**Kick-off: pneumatic sprue gripper**

Our lead customer rents out injection moulding cells. Its sprue pickers reach into the open mould, pinch the sprue and pull it off. The cells change hands every few weeks, get knocked, and are looked after by whoever is on shift. It wants a gripper that survives this. We plan 2,000 a year.

**What it must do**
- Hold sprues of 4 to 10 mm diameter, lying across the gripper, with 70 N from each side at 0.6 MPa.
- Withstand a stripping pull of 40 N along the sprue, and carry 0.3 kg.
- Grip at least 95 mm ahead of the wrist face.
- Let go by itself when the valve is vented; the stop circuit relies on this.
- Signal "sprue held", and not when open or closed on nothing.

**What it fits**
- Wrist: flat face, two M5 screws on a diagonal, 34 mm apart across and 15 mm in height, and a crosswise key 6 mm wide and 2.5 mm high.
- Air: one 3/2 valve and one 4 mm tube, with M5 fittings 8 mm across. Pressure ranges from 0.4 to 0.7 MPa; the gripper must close fully at 0.4.
- The fleet's magnetic switch, 4 x 2.8 x 20 mm, with an M2.5 fixing hole. Its lamp must stay visible.

**Limits**
- 135 mm long, 60 wide and 35 high, without the air fitting; no more than 40 wide beyond the first 10 mm.
- 300 g.
- Up to 60 °C, with condensation and abrasive dust from glass-filled plastics.
- Five million cycles, seals excepted. A fitter with hand tools should change worn gripping parts in 15 minutes.

**Cost:** works cost of 95 euros, without switch and fitting.

We have our own machining, grinding, sheet metal and moulding shops, and regular suppliers for forgings, castings, extrusions, sintered parts, springs, heat treatment and coatings.

# The design

## What the sprue asks of the jaws

If the sprue sits 28 mm ahead of a jaw's pivot, 70 N needs 1,960 N mm per jaw. The 40 N stripping pull runs along the pivots, so it tilts the jaws sideways.

The worst case is a sprue off centre, which puts the whole thrust on one jaw. At 0.7 MPa that is rated 2 x 70 x 7/6 = 163 N at the paddle. For strength I ignore springs and friction and use higher loads, given below.

One tube and release on venting settle the cylinder: air closes, springs open.

## Getting 70 N out of a slim body

| Layout | At the brief's limits | Verdict |
|---|---|---|
| Parallel jaws on slides | Half of 40 mm, less 6 of travel, leaves guides about 14 mm long. The couple is 1,960/14 = 140 N, its drag 2 x 0.12 x 140 = 34 N | Half the grip again is lost, on slides open to dust |
| Pivoting jaws, piston pushing straight on levers | An 11 mm lever needs 2 x 1,960/11 = 356 N, so a 27.5 mm bore before losses. A 4 mm sprue changes the stroke by only 0.7 mm | Heavy, and the switch can hardly tell a sprue from none |
| Pivoting jaws, wedge between rollers | 16 mm bore, 11.6 mm stroke; a 4 mm sprue changes it by about 3.4 mm | Chosen |

The rollers sit 18 mm behind the pivots and move outward 4.1 mm each as the jaws turn 13 degrees. The ramp angle trades stroke for force:

- 15 degrees needs a 15.7 mm stroke, and a longer body.
- 30 degrees gives only about 50 N.
- 20 degrees gives the 11.6 mm stroke and enough force.

Thrust is 0.6 x 201 mm² = 121 N. The return spring takes 16 N and the seal about 8, leaving 97 N. Friction in the roller bores acts like 3.2 degrees more ramp, so each roller is pushed outward by 97/(2 tan 23.2°) = 113 N. With the forward push on the roller added and the jaw spring taken off, that makes (113 x 18 + 48 x 3.3 - 6.6 x 9.5)/28 = 76 N, about 74 after pivot friction. A 14 mm bore would give about 53 N.

## Hard contacts behind soft walls

The full thrust on one jaw loads its roller with 141/sin 20° = 412 N and its paddle with 412 x 18/28 = 265 N.

- **Ramp and roller.** An 8.5 mm roller with 4 mm of line contact sees about 940 MPa, so both surfaces are hardened and ground. The jaw's eyes stand 0.5 mm outward of the axle, so only the roller touches the ramp.
- **Wedge guidance.** The side load reaches 412 cos 20° = 387 N. The stem runs in a PTFE-lined bush and the piston on a PTFE ring. At home only 3.4 mm of full-width stem is in the bush, and the overhang raises its load by 42/28: 1.5 x 387/(11 x 3.4) = 16 MPa. The piston's metal is 0.2 mm clear of the bore all round.
- **Pivots.** Each 6 mm pin takes about 670 N, which is 11 MPa in the jaw. Steel plates 1 mm thick keep the jaws off the aluminium cheeks.
- **Cylinder wall.** The switch slot leaves 1.5 mm: 0.7 x 8/1.5 = 3.7 MPa.

## Letting go when the air does

The return spring pushes with 5.5 N at home, against an estimated 3 N of seal friction. A second spring between the jaws, 9.5 mm ahead of the pins, spreads them with 3.5 to 6.6 N and keeps the rollers on the ramps. The ramp's slope, 0.36, is far above the friction, so the wedge cannot lock.

The jaw spring bows as the jaws tilt, and that sets its size. At 6 mm across with 12 coils it would see an estimated 620 MPa when shut, close to what its wire endures. At 7 mm with 14 coils it sees about 490, and the stress swings by some 300 MPa each cycle instead of 430. It is softer, but even open it turns each jaw with 3.5 x 9.5 = 33 N mm, where the jaw's own weight needs less than 13. Its pockets leave the jaw 1 mm at the sides and 2 mm behind; the full thrust on one jaw makes about 130 MPa there, which hardened 420 bears easily.

## Paddles that bite at the tip first

The paddles are 30 mm high with cast pyramid teeth. Each toothed face falls away toward the heel by 0.6 degrees, so cast faces meet at the front row; the rearmost teeth stay 0.6 mm apart. Open, the teeth are 13 mm apart at the grip point.

## Where 95 euros goes

| Piece | Material | Process at 2,000 a year | What it asks of the shape |
|---|---|---|---|
| Body | 6061-T6 | milled from 25 mm square bar, hard anodised | bore from the rear, fork from the nose |
| Flange | 6061-T6 | milled from flat bar, anodised | plain outline |
| Jaw, 2 | stainless 420 | investment cast, drilled, hardened, ground | inside fillets of 0.5 |
| Wedge | 16MnCr5 | turned, milled, case hardened, ground | flat ramps on a round stem |
| Piston | 6061-T6 | turned, slotted, anodised | grooves and thread on one axis |
| Roller, 2 | 100Cr6 | turned, hardened, ground | plain ring |
| Pivot pin, 2 | C45 | turned, hardened, ground, nickel plated | plain between two grooves |
| Wear plate, 2 | stainless 301 | laser cut | flat |
| Springs, 2 | spring steel | coiled | closed ends |
| Switch clip | clear PC | injection moulded | draft, no undercuts |

Cost decides the jaws. Milled from solid, each would start as about 180 g of stainless for a part of some 43 g, and its 238 teeth would still have to be cut. It also decides the separate flange: a T in one piece would waste wide bar along the whole body, and the cylinder needs a cover anyway. Aluminium keeps the frame light.

Bought parts are the seal, O-ring, guide ring, bush, magnet, dowels, E-rings, screws and washer.

## Air in, signal out

The M5 port is in the flange's underside, clear of the key groove. A 2.5 mm drilling leads through the spigot to the piston.

A bonded ferrite ring on the piston works the switch in the body's side. It must be on from roughly 2.8 to 8.2 mm of stroke and off at both ends, which calls for a short field. A clear clip covers the switch. Its peg stands in the fixing hole, so shifting the clip sets the switch. Tube and lead belong to the picker.

## Building it and changing jaws

1. Fit seal, guide ring, magnet and wedge to the piston. Press the axles into the jaws through their rollers.
2. Press bush and dowel into the body. Drop in the return spring, then the piston group.
3. Fit the flange. Its M3 screws catch 1.8 mm before the spring is loaded.
4. Slide in plates and jaws, with the jaw spring between, and push the pins through. The last E-rings slide on along pockets in the cheek.
5. Fit the clip.

To change a jaw, the fitter takes off one E-ring and pushes the pin out; the cylinder stays shut.

## Check against the brief

- **Grip, 70 N:** about 74 N calculated at 28 mm; to be tested. At the front teeth, 42 mm out, it falls to about 49 N.
- **Stripping pull, 40 N:** needs a hold of 40/(2 x 74) = 0.27 of the grip from the teeth, and 40/(2 x 43) = 0.47 at 0.4 MPa; to be tested. The 0.3 kg payload weighs only 3 N, but it may hang off centre; also to be tested.
- **Sprues of 4 to 10 mm:** they fit; at the grip point the teeth are 13 mm apart open and 0.3 mm closed. On a 10 mm sprue each face splays by about 9 degrees, so the teeth must keep it from slipping forward; to be tested.
- **Reach, 95 mm:** met, 105 mm.
- **Envelope:** met. 121.4 mm of 135 long at the longest point of the swing, 54 of 60 wide, 30 of 35 high. Ahead of the flange the clip's screw stands 17.5 mm from the axis, inside the 20 allowed.
- **Mass, 300 g:** 240 g estimated; to be weighed.
- **Wrist, tube and switch:** met. The M5 holes are 34 by 15 mm apart and the key groove is 6 by 3; the 9 mm flange takes the 8 mm fitting, and the slot leaves 4.2 by 3 for the 4 by 2.8 switch. The clear clip leaves the lamp visible.
- **Closing at 0.4 MPa, release on venting:** to be tested.
- **"Sprue held" signal:** to be tested; it depends on the field and the switch's sensitivity.
- **Five million cycles:** to be tested. The jaw spring sees an estimated 490 MPa when shut. If it breaks, nothing spreads the jaws on venting, so the test must run it for the full five million. The return spring reaches about 640 MPa and swings by over 400, too much by the jaw spring's measure. It needs more coils and free length, to be worked out before release.
- **60 °C, condensation, dust:** to be tested. The fork is open, so dust reaches the rollers, and only grease keeps rust off rollers and wedge. The springs are merely blackened, and rust would break them early, so they need stainless wire; the vent draws dust into the bore and needs a filter.
- **Knocks:** not shown; the customer has yet to name a blow for which paddles and pins can be worked out.
- **Jaw change in 15 minutes:** to be tested.
- **95 euros:** not costed; that has to be done before release. Cast jaws and the two-piece T serve it.

There are three more weak spots, all still open. Loss of air drops the sprue, and so does every stop, so the cell's guard must keep people out from under the picker's whole path; the customer has to confirm before release that it does. At 0.4 MPa the grip is only about 43 N; if the sprue slips there, the bore must grow. Closed empty, each ramp has little more than 1 mm left, and casting tolerance and play use most of it. Past it the wedge spreads the rollers no further, so the tolerances have to be added up first, and the front teeth cast taller and ground to size if the ramp falls short.

design.py (build123d, millimetres) builds the pieces and their assembly, and ends with product, the parts list, where each made piece names the folder of its shop programs. Its other words: bodies: what moves as one, the first standing still; joins: how the copies of a body hold; joints: a tree, each at 0 in the pose drawn; flexible: thin and springy; stops: copies that meet at the end of a range; couples: gears, screws, belts and cables; followers: pushed along until they touch; springs: their two ends; order: each copy with the way it comes from, and how far; show: about six seconds of the product at work; stands: false if it is held, hung or bolted down; mounted: what a wall, door or bench holds; part_of: the larger machine; yearly: how many are made in a year; spec: the ratings, loads, sizes and flows of such a product; drives: what moves each axis; tools: tool points with their payload.

FILE: design.py
"""Air drives a piston forward; the two flat ramps of its wedge spread the rollers in the jaws' tails and the paddles close.
One spring opens the jaws, another brings the piston home. x runs along the flange, the jaws point to -y."""
import math

from build123d import *


EDGE_BREAK = 0.3
DRILL_POINT = 140

# Body; its origin is on the bore's axis, in the rear face
BODY_SIDE = 25
BODY_LENGTH = 76
BODY_CHAMFER = 0.6
NOSE_R = 3
FORK_GAP = 11.2  # the cheeks keep the wedge from turning and the rollers' axles from leaving
FORK_ROOT_Y = -44.5
REBATE_GAP = 12.3  # leaves the jaws 0.3 of end play between the wear plates
REBATE_Y = -59.8  # the shoulder that locates each wear plate
PIN_X = 6.25
PIN_Y = -68
PIVOT_D = 6  # H7
POCKET_WIDTH = 10
POCKET_LENGTH = 34.5  # room to slide the E-rings on
POCKET_DEPTH = 1.5
POCKET_CHAMFER = 0.4
SLOT_WIDTH = 5.5  # takes a magnetic switch of the 4 mm slot type, 4 x 2.8 x 20, beside the clip's tongue
SLOT_FRONT_Y = -39
SLOT_REAR_Y = -3
SLOT_DEPTH = 3  # the switch lies 0.2 under the clip, which is never bent
CLIP_HOLE_Y = -20
CLIP_HOLE_Z = 7.5

# The cylinder in the body, sized before anodising
BORE_D = 16  # H8
BORE_DEPTH = 31
RECESS_D = 15.5  # in the bore's floor; it centres the return spring's front end
RECESS_DEPTH = 1.3
FLOOR_DEPTH = BORE_DEPTH + RECESS_DEPTH
LEAD_IN_LENGTH = 0.6  # of the bore and the bush's seat
LEAD_IN_ANGLE = 30
WEDGE_WAY_D = 12.5  # through the shoulder that the bush stops on
VENT_D = 1.5  # the spring room breathes through the underside
VENT_Y = 2.5 - BORE_DEPTH

# Guide bush, wrapped and lined with PTFE, in an H7 seat; it and the piston's guide ring share the wedge's side load
BUSH_BORE = 12
BUSH_OD = 14
BUSH_LENGTH = 10
BUSH_LEAD_IN = 0.6
BUSH_CHAMFER = 0.2
BUSH_JOINT = 0.2

# Tapped holes: diameter, pitch, depth of the thread, depth drilled
CLIP_TAP = (2.5, 0.45, 4.5, 5.5)
FLANGE_TAP = (3, 0.5, 9.5, 11)
PORT_TAP = (5, 0.8, 6, 8.2)  # M5 x 0.8 air port in the flange's underside, for a miniature fitting 8 across
PISTON_TAP = (5, 0.8, 11.2, 12.6)

# Flange; it shares the body's origin
FLANGE_LENGTH = 54
FLANGE_THICK = 9
FLANGE_CHAMFER = 0.4
KEY_WIDTH = 6  # groove for the wrist's 6 mm key
KEY_DEPTH = 3
MOUNT_D = 5  # two M5 x 0.8 holes on a diagonal, for the wrist's screws
MOUNT_PITCH = 0.8
MOUNT_X = 17
MOUNT_Z = 7.5

# The flange's spigot with its O-ring, its four M3 screws and the airway from the port
SPIGOT_D = BORE_D - 0.08  # the two anodic coats take 0.04 of this
SPIGOT_LENGTH = 4.5
O_RING_GROOVE_D = 13.6  # for an O-ring 13 x 1.5, squeezed by 20%
O_RING_GROOVE_WIDTH = 2
O_RING_LAND = 1.6  # between the flange's face and the groove
AIR_POCKET_D = 11  # takes the piston's hub, and lets the air behind the piston when it is home
AIR_POCKET_DEPTH = 2.5
SCREW_X = 9
SCREW_Z = 8.5
SCREW_HOLE_D = 3.4
COUNTERBORE_D = 6
COUNTERBORE_DEPTH = 5  # the screws catch before the flange loads the return spring
PORT_Y = FLANGE_THICK / 2
AIRWAY_D = 2.5
AIRWAY_Z = -4.2

# ISO 8734 dowel that clocks the flange: pressed into the body, free in the flange
DOWEL_D = 2
DOWEL_LENGTH = 6
DOWEL_OUT = 2.5
DOWEL_X = -10
DOWEL_Z = 4
DOWEL_SLIP_D = DOWEL_D + 0.05
DOWEL_ROOM = 1  # beyond each end

# Jaw; its origin is on the pivot, and it is drawn open. Paddle and roller are sized with the jaw shut.
SWING = 13
JAW_THICK = 10
HUB_R = 6
PADDLE_HEIGHT = 30
PADDLE_TIP = 44  # these three lie ahead of the pivot
PADDLE_THROAT = 13
PADDLE_HEEL = 10.3
TIP_THICK = 1.3
TIP_LAND = 1.2  # plain, ahead of the teeth
HEEL_THICK = 4.6
HEEL_BEVEL = 1.2
TOOTH_HEIGHT = 0.7
TOOTH_PITCH = 1.75
TOOTH_ROWS = 17
TOOTH_COLUMNS = 14
TOOTH_GAP = 0.2
TOOTH_FLANK = 42
TOE_IN = 0.6  # degrees; the toothed face falls away toward the heel, so that cast paddles meet at their tips
CAST_FILLET = 0.5  # inside corners
CAST_EDGE = 0.3
TAIL_KNEE = 4  # where the back turns in toward the eye
TAIL_KNEE_R = 15
TAIL_NECK = 3.3  # half the tail's width at the eye
TAIL_SLOT = 5
TAIL_SLOT_Y = 6
EYE_R = 4.25
EYE_OFFSET = 0.5  # outward from the axle, so that only the roller meets the ramp
HUB_LEAD_IN = 0.5  # on the inner edges, which go first between the wear plates
ROLLER_OUT = 3.3
ROLLER_BACK = 18
SEAT_Y = -9.5  # the jaw spring's pocket
SEAT_D = 8
SEAT_FLOOR_X = 4  # leaves 2 behind the spring

# Rollers, on ISO 8734 dowels that pass freely through one eye and are pressed into the other
ROLLER_D = 2 * EYE_R
ROLLER_WIDTH = TAIL_SLOT - 0.6  # the slot is left as cast
ROLLER_CHAMFER = 0.2
AXLE_D = 4
AXLE_OVER = 0.008  # the middle of m6
AXLE_HOLE_D = AXLE_D - 0.005  # M6, ground
AXLE_SLIP_D = AXLE_D + 0.03
ROLLER_BORE = AXLE_D + 0.05

# Pivot pin, with DIN 6799 grooves for size 4 E-rings; its lower end is like the upper
PIN_D = PIVOT_D - 0.03
RING_GROOVE_D = 4
RING_GROOVE_WIDTH = 0.75
RING_GROOVE_Z = BODY_SIDE / 2 - POCKET_DEPTH + 0.15  # the rings still go on where the bar is 0.2 over size
PIN_END = 1
PIN_LENGTH = 2 * (RING_GROOVE_Z + RING_GROOVE_WIDTH + PIN_END)
PIN_CHAMFER = 0.3
RING_OD = 9
RING_THICK = 0.7

# Wear plate between the jaws and each cheek
PLATE_THICK = 1
PLATE_LENGTH = 16
PLATE_NOSE_R = 4.5
PLATE_REAR_R = 0.5
PLATE_HOLE_D = PIVOT_D + 0.3
PLATE_NOTCH_R = 3  # clears the wedge's tip

# Piston, along z from its rear face, with its guide ring, seal and magnet
PISTON_D = BORE_D - 0.4  # only the guide ring and the seal touch the bore
PISTON_LENGTH = 9.7
PISTON_CHAMFER = 0.2
SPRING_SEAT_Z = 7.5
SPRING_PILOT_D = 12.9  # 0.3 under the return spring's bore
PISTON_HUB_D = 7
PISTON_HUB_LENGTH = 2
GUIDE_RING_WIDTH = 2
GUIDE_RING_WALL = 1
GUIDE_RING_GAP = 1  # lets the air through to the seal
GUIDE_GROOVE_D = BORE_D - 2 * GUIDE_RING_WALL - 0.1
GUIDE_GROOVE_Z = 0.8
GUIDE_GROOVE_WIDTH = GUIDE_RING_WIDTH + 0.1
SEAL_GROOVE_D = 10  # for a pneumatic U-cup 16 x 10 x 2.5
SEAL_GROOVE_Z = 3.7
SEAL_GROOVE_WIDTH = 2.8
SEAL_HEIGHT = 2.5
SEAL_LIP = 0.6
SEAL_SQUEEZE = 0.25  # each lip; 14% in all
MAGNET_OD = 12
MAGNET_ID = 8
MAGNET_THICK = 4  # bonded ferrite: its short field works the switch on a sprue, and frees it at both ends of the stroke
MAGNET_EDGE = 0.2
NOSE_D = MAGNET_ID - 0.2
NOSE_LENGTH = MAGNET_THICK + 0.15  # the wedge seats on the nose and does not pinch the magnet
PILOT_SEAT_D = 5.5  # H7, centres the wedge
PILOT_SEAT_DEPTH = 2.5
DRIVER_SLOT_WIDTH = 1.5
DRIVER_SLOT_DEPTH = 1.2

# Wedge, along z from its shoulder; its M5 stud goes into the piston with thread locker
STEM_D = BUSH_BORE - 0.03  # f7
RAMP_ANGLE = 20  # of each flat ramp to the axis; a roller bears on it with its whole width
TIP_WIDTH = 2  # between the ramps
TIP_D = 9.5  # the turned lead-in ends at this
PILOT_D = PILOT_SEAT_D - 0.03
PILOT_LENGTH = 2
STUD_LENGTH = 10  # with the pilot
RELIEF_D = 3.8
RELIEF_WIDTH = 1.6
STUD_CHAMFER = 0.6
FLATS_ACROSS = FORK_GAP - 0.2  # they slide between the cheeks, and take an 11 mm spanner
FLATS_LENGTH = 18.5  # from the tip

# Switch clip; its origin is on the face that lies on the body, level with the slot's middle
CLIP_LENGTH = 13.5
CLIP_Y = -21.3
CLIP_TOP = 3
CLIP_BOTTOM = -11
CLIP_THICK = 2
CLIP_LIP = 1.2  # thickness of the top edge
CLIP_RIDGE = 2.7  # thickness over the switch
RIDGE_TOP = 1.6
RIDGE_BOTTOM = -3.2
TONGUE_THICK = 1.2
TONGUE_DEPTH = 1.8
TONGUE_PLAY = 0.1
CLIP_SLOT_WIDTH = 2.9
CLIP_SLOT_LENGTH = 10
CLIP_DRAFT = 1
CLIP_FILLET = 0.5
CLIP_CORNER_R = 1

# The clip's peg stands in the switch's M2.5 fixing hole, in place of its set screw: the switch is set by shifting the clip
PEG_D = 1.9
PEG_LENGTH = 1.8
PEG_X = -4.5
PEG_Y = (TONGUE_PLAY + TONGUE_THICK) / 2
PEG_FILLET = 0.3

# Springs: wire, outside diameter, active coils, free length
JAW_SPRING = (0.7, 7, 14, 25.5)  # 3.5 N open, 6.6 N shut; soft, because it also bows as the jaws tilt
RETURN_SPRING = (1, 15.2, 4, 26.5)  # 5.5 N home, 16 N forward; pilot and recess keep it 0.2 or more off the bore

# Screws: thread, length, head diameter, key. Washer: bore, outside, thickness.
FLANGE_SCREW = (FLANGE_TAP[0], 12, 5.5, 2.5)
CLIP_SCREW = (CLIP_TAP[0], 6, 4.5, 2)
WASHER = (2.7, 6, 0.5)
O_RING = (13, 1.5)  # bore and cord

# Ratings
AIR_BAR = 6
AIR_BAR_MOST = 7
GRIP = 70  # N on each paddle at GRIP_AT from its pivot and AIR_BAR, after springs and friction
GRIP_AT = 28
STRIPPING_PULL = 40  # N along the sprue, which lies parallel to the pins

ON_BASE = (Align.CENTER, Align.CENTER, Align.MIN)
HANGING = (Align.CENTER, Align.CENTER, Align.MAX)


def opened(x, y):
    """Where a point of the shut jaw lies when the jaw is open."""
    c, s = math.cos(math.radians(SWING)), math.sin(math.radians(SWING))
    return x * c - y * s, x * s + y * c


def on_face(ahead):
    """The point of the open jaw's toothed face that lies so far ahead of the pivot when the jaw is shut."""
    return opened(FACE_X + (FRONT_ROW - ahead) * math.tan(math.radians(TOE_IN)), -ahead)


def apex_y(x, y):
    """Where the ramps' apex stands when they touch a roller at x, y from its pivot."""
    angle = math.radians(RAMP_ANGLE)
    return PIN_Y + y - ((PIN_X + x) * math.cos(angle) - ROLLER_D / 2) / math.sin(angle)


AXIS_Z = PADDLE_HEIGHT / 2
FRONT_ROW = PADDLE_TIP - TIP_LAND - TOOTH_PITCH / 2
FACE_X = TOOTH_HEIGHT - PIN_X  # at the front row, whose teeth meet on the gripper's middle plane
AXLE = opened(ROLLER_OUT, ROLLER_BACK)
EYE = (AXLE[0] + EYE_OFFSET, AXLE[1])
ROLLER_X, ROLLER_Y = PIN_X + AXLE[0], PIN_Y + AXLE[1]
THRUST = round(math.pi * BORE_D ** 2 / 4 * AIR_BAR / 10)
GRIP_POINT = [PIN_X + on_face(GRIP_AT)[0], PIN_Y + on_face(GRIP_AT)[1], AXIS_Z]
STROKE = apex_y(*AXLE) - apex_y(ROLLER_OUT, ROLLER_BACK)
PISTON_Y = -SPIGOT_LENGTH
SHOULDER_Y = PISTON_Y - PISTON_LENGTH - NOSE_LENGTH
APEX_Z = SHOULDER_Y - apex_y(*AXLE)
RAMP_BASE_Z = APEX_Z - STEM_D / 2 / math.tan(math.radians(RAMP_ANGLE))
TIP_Z = APEX_Z - TIP_WIDTH / 2 / math.tan(math.radians(RAMP_ANGLE))
TIP_LEAD_IN = (STEM_D - TIP_D) / 2 / math.tan(math.radians(LEAD_IN_ANGLE))
POCKET_Y = PIN_Y + (POCKET_LENGTH - POCKET_WIDTH) / 2
JAW_SPRING_FITTED = 2 * (PIN_X + SEAT_FLOOR_X)
SPRING_SEAT_Y = PISTON_Y - SPRING_SEAT_Z
RETURN_SPRING_FITTED = FLOOR_DEPTH + SPRING_SEAT_Y
TIP_FACE = on_face(PADDLE_TIP)
TIP_BACK = opened(FACE_X + TIP_THICK, -PADDLE_TIP)
THROAT = on_face(PADDLE_THROAT)
HEEL = opened(FACE_X + HEEL_THICK - HEEL_BEVEL, -PADDLE_HEEL)
HEEL_BACK = opened(FACE_X + HEEL_THICK, -PADDLE_HEEL - HEEL_BEVEL / 2)
PIVOTS = [(PIN_X, PIN_Y), (-PIN_X, PIN_Y)]
SCREWS = [(sx * SCREW_X, sz * SCREW_Z) for sx, sz in ((1, 1), (-1, 1), (-1, -1), (1, -1))]
FLANGE_SCREWS = [f"Flange screw-{k + 1}" for k in range(len(SCREWS))]
MOUNTS = [(-MOUNT_X, MOUNT_Z), (MOUNT_X, -MOUNT_Z)]


def drilled(d, depth):
    """Cuts a blind hole with its drill point down from each current location."""
    point = d / 2 / math.tan(math.radians(DRILL_POINT / 2))
    Cylinder(d / 2, depth, align=HANGING, mode=Mode.SUBTRACT)
    with Locations((0, 0, -depth)):
        Cone(0, d / 2, point, align=HANGING, mode=Mode.SUBTRACT)


def tapped(d, pitch, thread_depth, drill_depth):
    """Cuts a blind tapped hole down from each current location."""
    drilled(d - pitch, drill_depth)
    Cylinder(d / 2, thread_depth, align=HANGING, mode=Mode.SUBTRACT)


def lead_in(d, length=EDGE_BREAK, angle=45):
    """Cuts a chamfer into the mouth of a hole at each current location."""
    Cone(d / 2, d / 2 + length * math.tan(math.radians(angle)), length, align=HANGING, mode=Mode.SUBTRACT)


def make_body():
    half = BODY_SIDE / 2
    rear = Plane(origin=(0, 0, 0), x_dir=(1, 0, 0), z_dir=(0, 1, 0))
    side = Plane.YZ.offset(half)
    with BuildPart() as body:
        with BuildSketch(Plane.XZ) as section:
            Rectangle(BODY_SIDE, BODY_SIDE)
            chamfer(section.vertices(), BODY_CHAMFER)
        extrude(amount=BODY_LENGTH)
        for y, gap in ((FORK_ROOT_Y, FORK_GAP), (REBATE_Y, REBATE_GAP)):  # fork, and the rebates for the wear plates
            with Locations((0, y, 0)):
                Box(BODY_SIDE, BODY_LENGTH, gap, align=(Align.CENTER, Align.MAX, Align.CENTER), mode=Mode.SUBTRACT)
        chamfer(body.edges().filter_by(Axis.Y).filter_by_position(Axis.Y, REBATE_Y, FORK_ROOT_Y), EDGE_BREAK)
        chamfer(body.edges().filter_by(Axis.X).group_by(Axis.Y)[0], EDGE_BREAK)
        with BuildSketch() as plan:  # the nose's corners
            Rectangle(BODY_SIDE, BODY_LENGTH, align=(Align.CENTER, Align.MAX))
            fillet(plan.vertices().group_by(Axis.Y)[0], NOSE_R)
        extrude(amount=BODY_SIDE, both=True, mode=Mode.INTERSECT)

        # Both cheeks are alike
        for cheek in (Plane.XY.offset(half), Plane.XY.rotated((0, 180, 0)).offset(half)):
            with BuildSketch(cheek):
                with Locations((PIN_X, POCKET_Y), (-PIN_X, POCKET_Y)):
                    SlotOverall(POCKET_LENGTH, POCKET_WIDTH, rotation=90)
            extrude(amount=-POCKET_DEPTH, mode=Mode.SUBTRACT)
            for rim in body.faces().sort_by(Axis(cheek.origin, cheek.z_dir))[-1].inner_wires():
                chamfer(rim.edges(), POCKET_CHAMFER)
            with Locations(cheek.offset(-POCKET_DEPTH)), Locations(*PIVOTS):
                Cylinder(PIVOT_D / 2, half, align=HANGING, mode=Mode.SUBTRACT)
                lead_in(PIVOT_D)

        with BuildSketch(side):  # switch slot
            with Locations(((SLOT_FRONT_Y + SLOT_REAR_Y) / 2, 0)):
                SlotOverall(SLOT_REAR_Y - SLOT_FRONT_Y, SLOT_WIDTH)
        extrude(amount=-SLOT_DEPTH, mode=Mode.SUBTRACT)
        chamfer(body.faces().sort_by(Axis.X)[-1].inner_wires()[0].edges(), EDGE_BREAK)
        with Locations(side), Locations((CLIP_HOLE_Y, CLIP_HOLE_Z), (CLIP_HOLE_Y, -CLIP_HOLE_Z)):
            tapped(*CLIP_TAP)  # the clip fits either way up

        with Locations(rear):  # the cylinder
            Cylinder(BORE_D / 2, BORE_DEPTH, align=HANGING, mode=Mode.SUBTRACT)
            Cylinder(RECESS_D / 2, FLOOR_DEPTH, align=HANGING, mode=Mode.SUBTRACT)
            Cylinder(BUSH_OD / 2, FLOOR_DEPTH + BUSH_LENGTH, align=HANGING, mode=Mode.SUBTRACT)
            drilled(WEDGE_WAY_D, -FORK_ROOT_Y)
            for d, depth in ((BORE_D, 0), (BUSH_OD, FLOOR_DEPTH)):
                with Locations((0, 0, -depth)):
                    lead_in(d, LEAD_IN_LENGTH, LEAD_IN_ANGLE)
            with Locations((DOWEL_X, -DOWEL_Z)):
                drilled(DOWEL_D, DOWEL_LENGTH - DOWEL_OUT + DOWEL_ROOM)
                lead_in(DOWEL_D)
            with Locations(*SCREWS):
                tapped(*FLANGE_TAP)
        with Locations((0, VENT_Y, 0)):
            Cylinder(VENT_D / 2, half, align=HANGING, mode=Mode.SUBTRACT)
    return body.part


def make_flange():
    rear = Plane.XZ.offset(-FLANGE_THICK)
    with BuildPart() as flange:
        with BuildSketch(rear) as plate:
            Rectangle(FLANGE_LENGTH, BODY_SIDE)
            chamfer(plate.vertices(), FLANGE_CHAMFER)
            with Locations(*MOUNTS):
                Circle(MOUNT_D / 2, mode=Mode.SUBTRACT)
            with Locations(*SCREWS):
                Circle(SCREW_HOLE_D / 2, mode=Mode.SUBTRACT)
        extrude(amount=FLANGE_THICK)
        with Locations(Plane.XZ):  # the spigot centres it in the bore and is the piston's rear stop
            Cylinder(SPIGOT_D / 2, SPIGOT_LENGTH, align=ON_BASE)
        chamfer(flange.faces().sort_by(Axis.Y)[0].edges(), EDGE_BREAK)
        with BuildSketch():
            with Locations((O_RING_GROOVE_D / 2, -O_RING_LAND)):
                Rectangle(SPIGOT_D, O_RING_GROOVE_WIDTH, align=(Align.MIN, Align.MAX))
        revolve(axis=Axis.Y, mode=Mode.SUBTRACT)
        with Locations(Plane.XZ), Locations((DOWEL_X, DOWEL_Z)):
            drilled(DOWEL_SLIP_D, DOWEL_OUT + DOWEL_ROOM)
            lead_in(DOWEL_SLIP_D)
        with Locations(rear):
            Box(FLANGE_LENGTH, KEY_WIDTH, KEY_DEPTH, align=ON_BASE, mode=Mode.SUBTRACT)
            with Locations(*SCREWS):
                Cylinder(COUNTERBORE_D / 2, COUNTERBORE_DEPTH, align=ON_BASE, mode=Mode.SUBTRACT)
        with Locations(Location((0, PORT_Y, -BODY_SIDE / 2), (180, 0, 0))):
            tapped(*PORT_TAP)
        with Locations(Plane.XZ.offset(SPIGOT_LENGTH)):
            Cylinder(AIR_POCKET_D / 2, AIR_POCKET_DEPTH, align=HANGING, mode=Mode.SUBTRACT)
            with Locations((0, AIRWAY_Z)):
                drilled(AIRWAY_D, SPIGOT_LENGTH + PORT_Y)
    return flange.part


def jaw_arm():
    """Rib, hub and tail of the jaw, without the eye."""
    with BuildPart() as arm:
        with BuildSketch() as outline:
            Polygon(TIP_FACE, TIP_BACK, (HUB_R, SEAT_Y), (HUB_R, TAIL_KNEE), (EYE[0] + TAIL_NECK, EYE[1]),
                    (EYE[0] - TAIL_NECK, EYE[1]), on_face(-TAIL_KNEE / 2), align=None)
            fillet(outline.vertices().sort_by_distance((HUB_R, TAIL_KNEE, 0))[0], TAIL_KNEE_R)
            fillet(outline.vertices().sort_by(Axis.X)[0], HUB_R)
        extrude(amount=JAW_THICK / 2, both=True)
        rims = arm.edges().filter_by(Plane.XY).filter_by(lambda edge: TIP_BACK[1] + TIP_LAND < edge.center().Y < EYE[1] - EYE_R)
        chamfer(rims.filter_by(lambda edge: edge.center().X < 0), HUB_LEAD_IN)
        rims = arm.edges().filter_by(Plane.XY).filter_by(lambda edge: TIP_BACK[1] + TIP_LAND < edge.center().Y < EYE[1] - EYE_R)
        fillet(rims.filter_by(lambda edge: edge.center().X > EYE[0] + TAIL_NECK), CAST_EDGE)
    return arm.part


def make_jaw():
    arm = jaw_arm()
    back = Vector(*TIP_BACK) - Vector(*HEEL_BACK)
    along_face = Vector(*THROAT) - Vector(*TIP_FACE)
    teeth_middle = on_face(PADDLE_TIP - TIP_LAND - TOOTH_ROWS * TOOTH_PITCH / 2)
    column_pitch = PADDLE_HEIGHT / TOOTH_COLUMNS
    with BuildPart() as tooth:
        with BuildSketch():
            Rectangle(TOOTH_PITCH - TOOTH_GAP, column_pitch - TOOTH_GAP)
        extrude(amount=TOOTH_HEIGHT, taper=TOOTH_FLANK)
    with BuildPart() as seat:
        Cylinder(SEAT_D / 2, 2 * HUB_R, align=HANGING)
        fillet(seat.faces().sort_by(Axis.Z)[-1].edges(), CAST_FILLET)

    with BuildPart() as jaw:
        with BuildSketch(Plane(origin=HEEL_BACK, x_dir=(0, 0, 1), z_dir=back)):  # blends between paddle and rib
            Rectangle(JAW_THICK + 2 * CAST_FILLET, CAST_FILLET, align=(Align.CENTER, Align.MAX))
            with Locations(*[(side * (JAW_THICK / 2 + CAST_FILLET), -CAST_FILLET) for side in (1, -1)]):
                Circle(CAST_FILLET, mode=Mode.SUBTRACT)
        extrude(amount=back.length)
        extrude(arm.faces().sort_by(Axis.Z)[-1], amount=PADDLE_HEIGHT, both=True, mode=Mode.INTERSECT)
        add(arm)
        with Locations(EYE):
            Cylinder(EYE_R, JAW_THICK)
        with BuildSketch():  # paddle
            Polygon(TIP_FACE, TIP_BACK, HEEL_BACK, HEEL, THROAT, align=None)
        extrude(amount=PADDLE_HEIGHT / 2, both=True)
        for rim in (jaw.edges().group_by(Axis.Z)[k] for k in (0, -1)):
            fillet(rim.sort_by(SortBy.LENGTH)[-1], CAST_EDGE)

        with BuildSketch(Plane.YZ):  # the roller's slot
            with Locations((TAIL_SLOT_Y, 0)):
                RectangleRounded(2 * ROLLER_BACK, TAIL_SLOT, CAST_FILLET, align=(Align.MIN, Align.CENTER))
        extrude(amount=2 * HUB_R, both=True, mode=Mode.SUBTRACT)
        with Locations(Plane.YZ.offset(SEAT_FLOOR_X)), Locations((SEAT_Y, 0)):
            add(seat.part, mode=Mode.SUBTRACT)
        for face, axle_hole_d in ((Plane.XY, AXLE_SLIP_D), (Plane.YX, AXLE_HOLE_D)):
            for centre, d in (((0, 0), PIVOT_D), (AXLE, axle_hole_d)):
                with Locations(centre), Locations(face.offset(JAW_THICK / 2)):
                    Cylinder(d / 2, JAW_THICK / 2, align=HANGING, mode=Mode.SUBTRACT)
                    lead_in(d)

        with Locations(Plane(origin=teeth_middle, x_dir=along_face, z_dir=along_face.rotate(Axis.Z, 90))):
            with GridLocations(TOOTH_PITCH, column_pitch, TOOTH_ROWS, TOOTH_COLUMNS):
                add(tooth.part)
    return jaw.part


def make_roller():
    with BuildPart() as roller:
        Cylinder(ROLLER_D / 2, ROLLER_WIDTH, align=ON_BASE)
        Hole(ROLLER_BORE / 2)
        chamfer(roller.edges().filter_by(GeomType.CIRCLE), ROLLER_CHAMFER)
    return roller.part


def make_pivot_pin():
    with BuildPart() as pin:
        Cylinder(PIN_D / 2, PIN_LENGTH)
        chamfer(pin.edges().filter_by(GeomType.CIRCLE), PIN_CHAMFER)
        with BuildSketch(Plane.XZ):
            with Locations(*[(RING_GROOVE_D / 2, end * (RING_GROOVE_Z + RING_GROOVE_WIDTH / 2)) for end in (1, -1)]):
                Rectangle(PIN_D, RING_GROOVE_WIDTH, align=(Align.MIN, Align.CENTER))
        revolve(axis=Axis.Z, mode=Mode.SUBTRACT)
    return pin.part


def make_wear_plate():
    """Its origin is between the pivots, on its underside."""
    with BuildPart() as plate:
        with BuildSketch() as blank:
            with Locations((0, -BODY_LENGTH - PIN_Y)):
                Rectangle(BODY_SIDE, PLATE_LENGTH, align=(Align.CENTER, Align.MIN))
            fillet(blank.vertices().group_by(Axis.Y)[-1], PLATE_REAR_R)
            fillet(blank.vertices().group_by(Axis.Y)[0], PLATE_NOSE_R)
            with GridLocations(2 * PIN_X, 0, 2, 1):
                Circle(PLATE_HOLE_D / 2, mode=Mode.SUBTRACT)
            with Locations((0, PLATE_LENGTH - BODY_LENGTH - PIN_Y)):
                Circle(PLATE_NOTCH_R, mode=Mode.SUBTRACT)
        extrude(amount=PLATE_THICK)
    return plate.part


def make_piston():
    with BuildPart() as piston:
        Cylinder(PISTON_D / 2, SPRING_SEAT_Z, align=ON_BASE)
        chamfer(piston.edges().filter_by(GeomType.CIRCLE), PISTON_CHAMFER)
        with Locations((0, 0, SPRING_SEAT_Z)):
            Cylinder(SPRING_PILOT_D / 2, PISTON_LENGTH - SPRING_SEAT_Z, align=ON_BASE)  # centres the return spring
        chamfer(piston.faces().sort_by(Axis.Z)[-1].edges(), EDGE_BREAK)
        with Locations((0, 0, PISTON_LENGTH)):
            Cylinder(NOSE_D / 2, NOSE_LENGTH, align=ON_BASE)  # carries the magnet
        chamfer(piston.faces().sort_by(Axis.Z)[-1].edges(), PISTON_CHAMFER)
        with BuildSketch(Plane.XZ):
            for d, z, width in ((GUIDE_GROOVE_D, GUIDE_GROOVE_Z, GUIDE_GROOVE_WIDTH), (SEAL_GROOVE_D, SEAL_GROOVE_Z, SEAL_GROOVE_WIDTH)):
                with Locations((d / 2, z)):
                    Rectangle(PISTON_D, width, align=Align.MIN)
        revolve(axis=Axis.Z, mode=Mode.SUBTRACT)
        Cylinder(PISTON_HUB_D / 2, PISTON_HUB_LENGTH, align=HANGING)  # to hold and turn it by
        chamfer(piston.faces().sort_by(Axis.Z)[0].edges(), PISTON_CHAMFER)
        with Locations((0, 0, -PISTON_HUB_LENGTH)):
            Box(PISTON_D, DRIVER_SLOT_WIDTH, DRIVER_SLOT_DEPTH, align=ON_BASE, mode=Mode.SUBTRACT)
        with Locations((0, 0, PISTON_LENGTH + NOSE_LENGTH)):
            tapped(*PISTON_TAP)
            Cylinder(PILOT_SEAT_D / 2, PILOT_SEAT_DEPTH, align=HANGING, mode=Mode.SUBTRACT)
            lead_in(PILOT_SEAT_D, PISTON_CHAMFER)
    return piston.part


def make_wedge():
    stud_r, thread_end = PISTON_TAP[0] / 2, -PILOT_LENGTH - RELIEF_WIDTH
    with BuildPart() as wedge:
        with BuildSketch(Plane.XZ):
            Polygon((0, -STUD_LENGTH), (stud_r - STUD_CHAMFER, -STUD_LENGTH), (stud_r, STUD_CHAMFER - STUD_LENGTH),
                    (stud_r, thread_end), (RELIEF_D / 2, thread_end), (RELIEF_D / 2, -PILOT_LENGTH), (PILOT_D / 2, -PILOT_LENGTH),
                    (PILOT_D / 2, 0), (STEM_D / 2 - EDGE_BREAK, 0), (STEM_D / 2, EDGE_BREAK), (STEM_D / 2, TIP_Z - TIP_LEAD_IN),
                    (TIP_D / 2, TIP_Z), (0, TIP_Z), align=None)
        revolve(axis=Axis.Z)
        with BuildSketch(Plane.XZ):  # the ramps
            with Locations((0, APEX_Z)):
                Triangle(a=2 * STEM_D, B=90 - RAMP_ANGLE, C=90 - RAMP_ANGLE, align=(Align.CENTER, Align.MAX))
            with Locations((0, RAMP_BASE_Z)):
                Rectangle(2 * STEM_D, RAMP_BASE_Z + STUD_LENGTH, align=(Align.CENTER, Align.MAX))
        extrude(amount=STEM_D, both=True, mode=Mode.INTERSECT)
        with Locations(*[(0, side * (FLATS_ACROSS + STEM_D) / 2, TIP_Z) for side in (1, -1)]):
            Box(STEM_D, STEM_D, FLATS_LENGTH, align=HANGING, mode=Mode.SUBTRACT)
    return wedge.part


def make_switch_clip():
    """x runs along the body, y up and z outward."""
    with BuildPart() as clip:
        for bottom, top, thick in ((CLIP_BOTTOM, CLIP_TOP, CLIP_LIP), (CLIP_BOTTOM, RIDGE_TOP, CLIP_THICK), (RIDGE_BOTTOM, RIDGE_TOP, CLIP_RIDGE)):
            with BuildSketch() as layer:
                with Locations((0, bottom)):
                    Rectangle(CLIP_LENGTH, top - bottom, align=(Align.CENTER, Align.MIN))
                if bottom == CLIP_BOTTOM:
                    fillet(layer.vertices().group_by(Axis.Y)[0], CLIP_CORNER_R)
            extrude(amount=thick, taper=CLIP_DRAFT)
        with BuildSketch():  # the tongue lies on the slot's lower wall and keeps the clip from turning
            with Locations((0, TONGUE_PLAY - SLOT_WIDTH / 2)):
                Rectangle(CLIP_LENGTH, TONGUE_THICK, align=(Align.CENTER, Align.MIN))
        extrude(amount=TONGUE_DEPTH, dir=(0, 0, -1), taper=CLIP_DRAFT)
        fillet(clip.edges().filter_by(Axis.X).filter_by(lambda edge: edge.is_interior), CLIP_FILLET)
        with BuildSketch():
            with Locations((PEG_X, PEG_Y)):
                Circle(PEG_D / 2)
        extrude(amount=PEG_LENGTH, dir=(0, 0, -1), taper=CLIP_DRAFT)
        fillet(clip.edges(Select.LAST).filter_by(GeomType.CIRCLE).filter_by(lambda edge: edge.is_closed), PEG_FILLET)
        with BuildSketch():
            with Locations((0, -CLIP_HOLE_Z)):
                SlotOverall(CLIP_SLOT_LENGTH, CLIP_SLOT_WIDTH)
        extrude(amount=CLIP_THICK, taper=-CLIP_DRAFT, mode=Mode.SUBTRACT)
    return clip.part


def coil_spring(wire, outer, fitted):
    with BuildPart() as spring:
        Cylinder(outer / 2, fitted, align=ON_BASE)
        Hole(outer / 2 - wire)
    return spring.part


def make_jaw_spring():
    return coil_spring(*JAW_SPRING[:2], JAW_SPRING_FITTED)


def make_return_spring():
    return coil_spring(*RETURN_SPRING[:2], RETURN_SPRING_FITTED)


def make_piston_seal():
    """Its lips stand at z = 0, toward the air, and are drawn a little into the bore and the groove's floor."""
    inner, outer = SEAL_GROOVE_D / 2, BORE_D / 2
    with BuildPart() as seal:
        with BuildSketch(Plane.XZ):
            Polygon((inner - SEAL_SQUEEZE, SEAL_SQUEEZE), (inner + SEAL_LIP, 0), ((inner + outer) / 2, SEAL_HEIGHT / 2), (outer - SEAL_LIP, 0),
                    (outer + SEAL_SQUEEZE, SEAL_SQUEEZE), (outer - SEAL_SQUEEZE, SEAL_HEIGHT), (inner, SEAL_HEIGHT), align=None)
        revolve(axis=Axis.Z)
    return seal.part


def make_o_ring():
    bore, cord = O_RING
    with BuildPart() as ring:
        Torus((bore + cord) / 2, cord / 2)
    return ring.part


def make_guide_ring():
    with BuildPart() as ring:
        Cylinder(GUIDE_GROOVE_D / 2 + GUIDE_RING_WALL, GUIDE_RING_WIDTH, align=ON_BASE)
        Hole(GUIDE_GROOVE_D / 2)
        Box(GUIDE_RING_GAP, BORE_D, GUIDE_RING_WIDTH, align=(Align.CENTER, Align.MIN, Align.MIN), mode=Mode.SUBTRACT)
    return ring.part


def make_guide_bush():
    """Its joint lies at -y, away from the side load."""
    with BuildPart() as bush:
        Cylinder(BUSH_OD / 2, BUSH_LENGTH, align=ON_BASE)
        chamfer(bush.edges().filter_by(GeomType.CIRCLE), BUSH_LEAD_IN, BUSH_CHAMFER, reference=bush.faces().filter_by(GeomType.CYLINDER)[0])
        Hole(BUSH_BORE / 2)
        chamfer(bush.edges().filter_by(GeomType.CIRCLE).group_by(SortBy.RADIUS)[0], BUSH_CHAMFER)
        Box(BUSH_JOINT, BUSH_OD, BUSH_LENGTH, align=(Align.CENTER, Align.MAX, Align.MIN), mode=Mode.SUBTRACT)
    return bush.part


def make_magnet():
    with BuildPart() as magnet:
        Cylinder(MAGNET_OD / 2, MAGNET_THICK, align=ON_BASE)
        Hole(MAGNET_ID / 2)
        fillet(magnet.edges().filter_by(GeomType.CIRCLE), MAGNET_EDGE)
    return magnet.part


def dowel_pin(d, length):
    with BuildPart() as dowel:
        Cylinder(d / 2, length, align=ON_BASE)
        chamfer(dowel.edges().filter_by(GeomType.CIRCLE), EDGE_BREAK)
    return dowel.part


def make_roller_axle():
    return dowel_pin(AXLE_D + AXLE_OVER, JAW_THICK)


def make_flange_dowel():
    return dowel_pin(DOWEL_D, DOWEL_LENGTH)


def make_e_ring():
    """Its mouth faces +x; three tabs bear in the groove."""
    with BuildPart() as ring:
        with BuildSketch():
            Circle(RING_OD / 2)
            Circle(0.36 * RING_OD, mode=Mode.SUBTRACT)
            with PolarLocations(0.3 * RING_OD, 3, start_angle=60):
                Rectangle(0.25 * RING_OD, 0.24 * RING_OD)
            Circle(RING_GROOVE_D / 2, mode=Mode.SUBTRACT)
            Rectangle(RING_OD, 0.84 * RING_GROOVE_D, align=(Align.MIN, Align.CENTER), mode=Mode.SUBTRACT)
        extrude(amount=RING_THICK)
    return ring.part


def socket_screw(d, length, head_d, key):
    with BuildPart() as screw:
        Cylinder(head_d / 2, d, align=ON_BASE)
        Cylinder(d / 2, length, align=HANGING)
        ends = screw.faces().sort_by(Axis.Z)
        chamfer(ends[0].edges() + ends[-1].edges(), d / 10)
        with BuildSketch(Plane.XY.offset(d)):
            RegularPolygon(key / 2, 6, major_radius=False)
        extrude(amount=-0.55 * d, mode=Mode.SUBTRACT)
    return screw.part


def make_flange_screw():
    return socket_screw(*FLANGE_SCREW)


def make_clip_screw():
    return socket_screw(*CLIP_SCREW)


def make_washer():
    bore, outside, thick = WASHER
    with BuildPart() as washer:
        Cylinder(outside / 2, thick, align=ON_BASE)
        Hole(bore / 2)
    return washer.part

if __name__ == "__main__":
    jaw, roller, axle = make_jaw(), make_roller(), make_roller_axle()
    pin, ring, plate, screw = make_pivot_pin(), make_e_ring(), make_wear_plate(), make_flange_screw()
    forward = (90, 0, 0)  # z toward the jaws
    outward = Plane.YZ.location.orientation  # z out of the right side
    assembly = Compound(children=[
        Location((0, 0, AXIS_Z)) * make_body(),  # Body-1
        Location((0, 0, AXIS_Z)) * make_flange(),  # Flange-1
        *[Location((x, FLANGE_THICK - COUNTERBORE_DEPTH, AXIS_Z + z), (-90, 0, 0)) * screw for x, z in SCREWS],  # Flange screw
        Location((DOWEL_X, DOWEL_OUT, AXIS_Z + DOWEL_Z), forward) * make_flange_dowel(),  # Flange dowel-1
        Location((0, -O_RING_LAND - O_RING_GROOVE_WIDTH / 2, AXIS_Z), forward) * make_o_ring(),  # O-ring-1
        Location((0, -FLOOR_DEPTH, AXIS_Z), forward) * make_guide_bush(),  # Guide bush-1
        Location((0, PISTON_Y, AXIS_Z), forward) * make_piston(),  # Piston-1
        Location((0, PISTON_Y - GUIDE_GROOVE_Z - GUIDE_GROOVE_WIDTH + GUIDE_RING_WIDTH, AXIS_Z), forward) * make_guide_ring(),  # Guide ring-1
        Location((0, PISTON_Y - SEAL_GROOVE_Z - SEAL_GROOVE_WIDTH + SEAL_HEIGHT, AXIS_Z), forward) * make_piston_seal(),  # Piston seal-1
        Location((0, SHOULDER_Y + MAGNET_THICK, AXIS_Z), forward) * make_magnet(),  # Magnet-1
        Location((0, SHOULDER_Y, AXIS_Z), forward) * make_wedge(),  # Wedge-1
        Location((0, SPRING_SEAT_Y, AXIS_Z), forward) * make_return_spring(),  # Return spring-1
        Location((PIN_X, PIN_Y, AXIS_Z)) * jaw,  # Jaw-1
        Location((-PIN_X, PIN_Y, AXIS_Z), (0, 180, 0)) * jaw,  # Jaw-2
        *[Location((side * ROLLER_X, ROLLER_Y, AXIS_Z - ROLLER_WIDTH / 2)) * roller for side in (1, -1)],  # Roller
        *[Location((side * ROLLER_X, ROLLER_Y, AXIS_Z - JAW_THICK / 2)) * axle for side in (1, -1)],  # Roller axle
        Location((-JAW_SPRING_FITTED / 2, PIN_Y + SEAT_Y, AXIS_Z), outward) * make_jaw_spring(),  # Jaw spring-1
        *[Location((0, PIN_Y, AXIS_Z + z)) * plate for z in (-REBATE_GAP / 2, REBATE_GAP / 2 - PLATE_THICK)],  # Wear plate
        *[Location((x, y, AXIS_Z)) * pin for x, y in PIVOTS],  # Pivot pin
        *[Location((x, y, AXIS_Z + z), (0, 0, -90)) * ring for z in (RING_GROOVE_Z, -RING_GROOVE_Z - RING_THICK) for x, y in PIVOTS],  # E-ring
        Location((BODY_SIDE / 2, CLIP_Y, AXIS_Z), outward) * make_switch_clip(),  # Switch clip-1
        Location((BODY_SIDE / 2 + CLIP_THICK, CLIP_HOLE_Y, AXIS_Z - CLIP_HOLE_Z), outward) * make_washer(),  # Washer-1
        Location((BODY_SIDE / 2 + CLIP_THICK + WASHER[2], CLIP_HOLE_Y, AXIS_Z - CLIP_HOLE_Z), outward) * make_clip_screw(),  # Clip screw-1
    ])

# Supply: air at 4 to 7 bar from the picker's 3/2 valve, by a 4 mm tube to the M5 port; a stroke sweeps 2.3 cm3.
# With that valve vented the jaws open. Tube, fitting and magnetic switch are added on the picker, so there are no cables.
product = {
    "name": "Pneumatic sprue gripper",
    "yearly": 2000,
    "part_of": "sprue picker of an injection moulding machine",
    "stands": False,
    "mounted": ["Flange-1"],
    "pieces": {
        "Body": {"folder": "body", "material": "aluminium 6061-T6", "finish": "black hard anodised"},
        "Flange": {"folder": "flange", "material": "aluminium 6061-T6", "finish": "black anodised"},
        "Jaw": {"folder": "jaw", "material": "stainless steel 420", "finish": "matt stainless steel"},  # its casting grade, CA-40
        "Pivot pin": {"folder": "pivot_pin", "material": "steel C45", "finish": "nickel"},
        "Wear plate": {"folder": "wear_plate", "material": "stainless spring steel 301", "finish": "stainless steel"},
        "Roller": {"folder": "roller", "material": "bearing steel 100Cr6", "finish": "ground steel"},
        "Piston": {"folder": "piston", "material": "aluminium 6061-T6", "finish": "anodised aluminium",
                   "threads": [{"male": False, "d": PISTON_TAP[0], "pitch": PISTON_TAP[1],
                                "from": [0, 0, PISTON_LENGTH + NOSE_LENGTH - PILOT_SEAT_DEPTH],
                                "to": [0, 0, PISTON_LENGTH + NOSE_LENGTH - PISTON_TAP[2]]}]},
        "Wedge": {"folder": "wedge", "material": "case-hardening steel 16MnCr5", "finish": "ground steel",
                  "threads": [{"male": True, "d": PISTON_TAP[0], "pitch": PISTON_TAP[1], "from": [0, 0, -PILOT_LENGTH - RELIEF_WIDTH],
                               "to": [0, 0, -STUD_LENGTH]}]},
        "Jaw spring": {"folder": "jaw_spring", "material": "spring steel", "finish": "blackened steel"},
        "Return spring": {"folder": "return_spring", "material": "spring steel", "finish": "blackened steel"},
        "Switch clip": {"folder": "switch_clip", "material": "PC", "finish": "clear"},
        "Piston seal": {"bought": "pneumatic piston U-cup seal 16 x 10 x 2.5, NBR, 10 bar", "material": "rubber NBR", "finish": "black rubber", "grams": 0.3},
        "Guide ring": {"bought": "split piston guide ring 16 x 14 x 2, filled PTFE", "material": "PTFE", "finish": "brown plastic", "grams": 0.25,
                       "flexible": True},
        "Guide bush": {"bought": "wrapped composite bush 12 x 14 x 10", "material": "mild steel strip with sintered bronze and PTFE lining",
                       "finish": "tin-plated steel", "grams": 3.06},
        "O-ring": {"bought": "ORING 13x1.5", "material": "rubber NBR"},
        "Magnet": {"bought": "piston ring magnet 12 x 8 x 4, magnetised along, plastic-bonded ferrite, 0.28 T", "material": "bonded ferrite magnet",
                   "finish": "dark grey plastic", "grams": 0.9},
        "Roller axle": {"bought": "hardened dowel pin 4 m6 x 10, steel, ISO 8734", "material": "hardened steel, 60 HRC", "finish": "ground steel", "grams": 0.98},
        "Flange dowel": {"bought": "hardened dowel pin 2 m6 x 6, steel, ISO 8734", "material": "hardened steel, 60 HRC", "finish": "ground steel", "grams": 0.15},
        "E-ring": {"bought": "DIN6799 4", "finish": "dark grey phosphate"},
        "Flange screw": {"bought": "ISO4762 M3x12", "finish": "blackened steel"},
        "Clip screw": {"bought": "ISO4762 M2.5x6", "finish": "stainless steel"},  # locked by a polyamide patch on its thread
        "Washer": {"bought": "ISO7089 M2.5", "finish": "stainless steel"},
    },
    "bodies": {
        "frame": ["Body-1", "Flange-1"],
        "piston": ["Piston-1", "Guide ring-1", "Piston seal-1", "Magnet-1", "Wedge-1"],
        "right jaw": ["Jaw-1", "Roller axle-1"],
        "left jaw": ["Jaw-2", "Roller axle-2"],
        "right roller": ["Roller-1"],
        "left roller": ["Roller-2"],
    },
    "joins": [
        ["Roller axle-1", "Jaw-1", "press"],
        ["Roller axle-2", "Jaw-2", "press"],
        ["Guide bush-1", "Body-1", "press"],
        ["Flange dowel-1", "Body-1", "press"],
        # The threads hold these; the glue is a medium thread locker that spanner and key undo
        ["Wedge-1", "Piston-1", "glue"],
        *[[screw_copy, "Body-1", "glue"] for screw_copy in FLANGE_SCREWS],
    ],
    "joints": [
        {"name": "piston", "type": "slide", "on": "frame", "moves": "piston", "at": [0, PISTON_Y, AXIS_Z], "axis": [0, -1, 0], "range": [0, STROKE]},
        {"name": "right jaw", "type": "hinge", "on": "frame", "moves": "right jaw", "at": [PIN_X, PIN_Y, AXIS_Z], "axis": [0, 0, -1], "range": [0, SWING]},
        {"name": "left jaw", "type": "hinge", "on": "frame", "moves": "left jaw", "at": [-PIN_X, PIN_Y, AXIS_Z], "axis": [0, 0, 1], "range": [0, SWING]},
        {"name": "right roller", "type": "hinge", "on": "right jaw", "moves": "right roller", "at": [ROLLER_X, ROLLER_Y, AXIS_Z], "axis": [0, 0, 1]},
        {"name": "left roller", "type": "hinge", "on": "left jaw", "moves": "left roller", "at": [-ROLLER_X, ROLLER_Y, AXIS_Z], "axis": [0, 0, 1]},
    ],
    "stops": [
        {"joint": "piston", "at": 0, "between": ["Piston-1", "Flange-1"]},
        # The paddles meet, or close on the sprue, and stall the wedge through both rollers
        {"joint": "piston", "at": STROKE, "between": ["Wedge-1", "Roller-1"]},
    ],
    "couples": [
        {"follows": "right roller", "drive": "piston", "between": ["Roller-1", "Wedge-1"], "friction": True},
        {"follows": "left roller", "drive": "piston", "between": ["Roller-2", "Wedge-1"], "friction": True},
    ],
    "followers": [
        {"joint": "right jaw", "between": ["Roller-1", "Wedge-1"], "toward": -1},
        {"joint": "left jaw", "between": ["Roller-2", "Wedge-1"], "toward": -1},
    ],
    "springs": [
        {"copy": "Return spring-1", "from": ["piston", [0, SPRING_SEAT_Y, AXIS_Z]], "to": ["frame", [0, -FLOOR_DEPTH, AXIS_Z]]},
        {"copy": "Jaw spring-1", "from": ["left jaw", [-JAW_SPRING_FITTED / 2, PIN_Y + SEAT_Y, AXIS_Z]],
         "to": ["right jaw", [JAW_SPRING_FITTED / 2, PIN_Y + SEAT_Y, AXIS_Z]]},
    ],
    # The cylinder's thrust at AIR_BAR and AIR_BAR_MOST, before springs and friction
    "drives": [{"joint": "piston", "by": ["Body-1", "Piston-1"], "rated": THRUST, "peak": round(THRUST * AIR_BAR_MOST / AIR_BAR), "speed": 150, "brake": False}],
    "tools": [{"on": "Jaw-1", "at": GRIP_POINT, "payload_kg": 0.3}],
    "order": [
        {"group": "piston", "steps": [
            {"put": ["Piston-1"]},
            {"put": ["Piston seal-1"], "from": [0, -1, 0], "travel": 15},  # stretched over the front land
            {"put": ["Guide ring-1"], "from": [0, 1, 0], "travel": 10},  # sprung over the rear land
            {"put": ["Magnet-1"], "from": [0, -1, 0], "travel": 10},
            {"put": ["Wedge-1"], "from": [0, -1, 0], "travel": 15}]},
        {"group": "flange", "steps": [
            {"put": ["Flange-1"]},
            {"put": ["O-ring-1"], "from": [0, -1, 0], "travel": 10}]},
        # The tight eye lies on a flat anvil; the axle drops through the free eye and the roller, and is pressed down to the anvil
        {"group": "right jaw", "steps": [
            {"put": ["Jaw-1"]},
            {"put": ["Roller-1"], "from": [0, 1, 0], "travel": 15},
            {"put": ["Roller axle-1"], "from": [0, 0, 1], "travel": 15}]},
        {"group": "left jaw", "steps": [
            {"put": ["Jaw-2"]},
            {"put": ["Roller-2"], "from": [0, 1, 0], "travel": 15},
            {"put": ["Roller axle-2"], "from": [0, 0, -1], "travel": 15}]},
        # The upper ring is each pin's head, and stops it in the pocket
        *[{"group": f"pin {k}", "steps": [
            {"put": [f"Pivot pin-{k}"]},
            {"put": [f"E-ring-{k}"], "from": [0, 1, 0], "travel": 10}]} for k in (1, 2)],
        {"put": ["Body-1"]},
        {"put": ["Guide bush-1"], "from": [0, 1, 0], "travel": 50},
        {"put": ["Flange dowel-1"], "from": [0, 1, 0], "travel": 10},
        {"put": ["Return spring-1"], "from": [0, 1, 0], "travel": 45},
        # Pushed in until its flats find the cheeks. Let go, it rests on the free spring with its seal 2 inside the bore
        # and the wedge in its bush; the screws then draw the flange down
        {"put": ["@piston"], "from": [0, 1, 0], "travel": 60},
        {"put": ["@flange"], "from": [0, 1, 0], "travel": 15},
        {"put": FLANGE_SCREWS, "from": [0, 1, 0], "travel": 20},
        # The body lies flat. Each plate goes against its rebate's shoulder, and the first pin holds both before the spring is loaded
        {"put": ["Wear plate-1"], "from": [0, -1, 0], "travel": 25},
        {"put": ["@right jaw"], "from": [1, 0, 0], "travel": 25},
        {"put": ["Wear plate-2"], "from": [-1, 0, 0], "travel": 30},
        {"put": ["@pin 1"], "from": [0, 0, 1], "travel": 35},  # greased, like bore, ramps and rollers
        {"put": ["Jaw spring-1"], "from": [-1, 0, 0], "travel": 25},
        {"put": ["@left jaw"], "from": [-1, 0, 0], "travel": 25},
        {"put": ["@pin 2"], "from": [0, 0, 1], "travel": 35},
        {"put": ["E-ring-3", "E-ring-4"], "path": [[0, 10, 0], [0, 0, -10]]},
        {"put": ["Switch clip-1"], "from": [1, 0, 0], "travel": 10},
        {"put": ["Washer-1"], "from": [1, 0, 0], "travel": 10},
        {"put": ["Clip screw-1"], "from": [1, 0, 0], "travel": 15},  # to 0.07 N m: 12 MPa under the washer
    ],
    "show": [
        {"move": {"piston": STROKE}, "seconds": 1.2},
        {"move": {"piston": STROKE}, "seconds": 0.8},
        {"move": {"piston": 0}, "seconds": 1.2},
        {"move": {"piston": STROKE}, "seconds": 0.6},
        {"move": {"piston": STROKE}, "seconds": 1.2},
        {"move": {"piston": 0}, "seconds": 1},
    ],
    "spec": {
        "size": [121, FLANGE_LENGTH, PADDLE_HEIGHT],
        "grams": 240,
        "mates": [["Flange-1", "M5"]],
        # The way ends behind the piston, and the air leaves by the port that it came in by
        "flows": [{"of": "air", "bar": AIR_BAR_MOST, "in": [0, PORT_Y, AXIS_Z - BODY_SIDE / 2 + 1],
                   "out": [0, PISTON_Y + AIR_POCKET_DEPTH / 2, AXIS_Z - (AIR_POCKET_D + PISTON_HUB_D) / 4], "bore": 2}],
        # The two jaws share the thrust and each gives half of this torque
        "work": [{"drive": "piston", "by": "fluid", "out": "right jaw", "travel": SWING, "newtons": 2 * GRIP * GRIP_AT, "rated": THRUST}],
        "loads": [{"in": "Body-1", "bar": AIR_BAR_MOST},
                  # A sprue that stands off centre takes the whole thrust on one jaw
                  {"on": "Jaw-1", "newtons": round(2 * GRIP * AIR_BAR_MOST / AIR_BAR), "way": [1, 0, 0], "at": GRIP_POINT},
                  {"on": "Jaw-1", "newtons": STRIPPING_PULL, "way": [0, 0, -1], "at": GRIP_POINT}],
    },
}
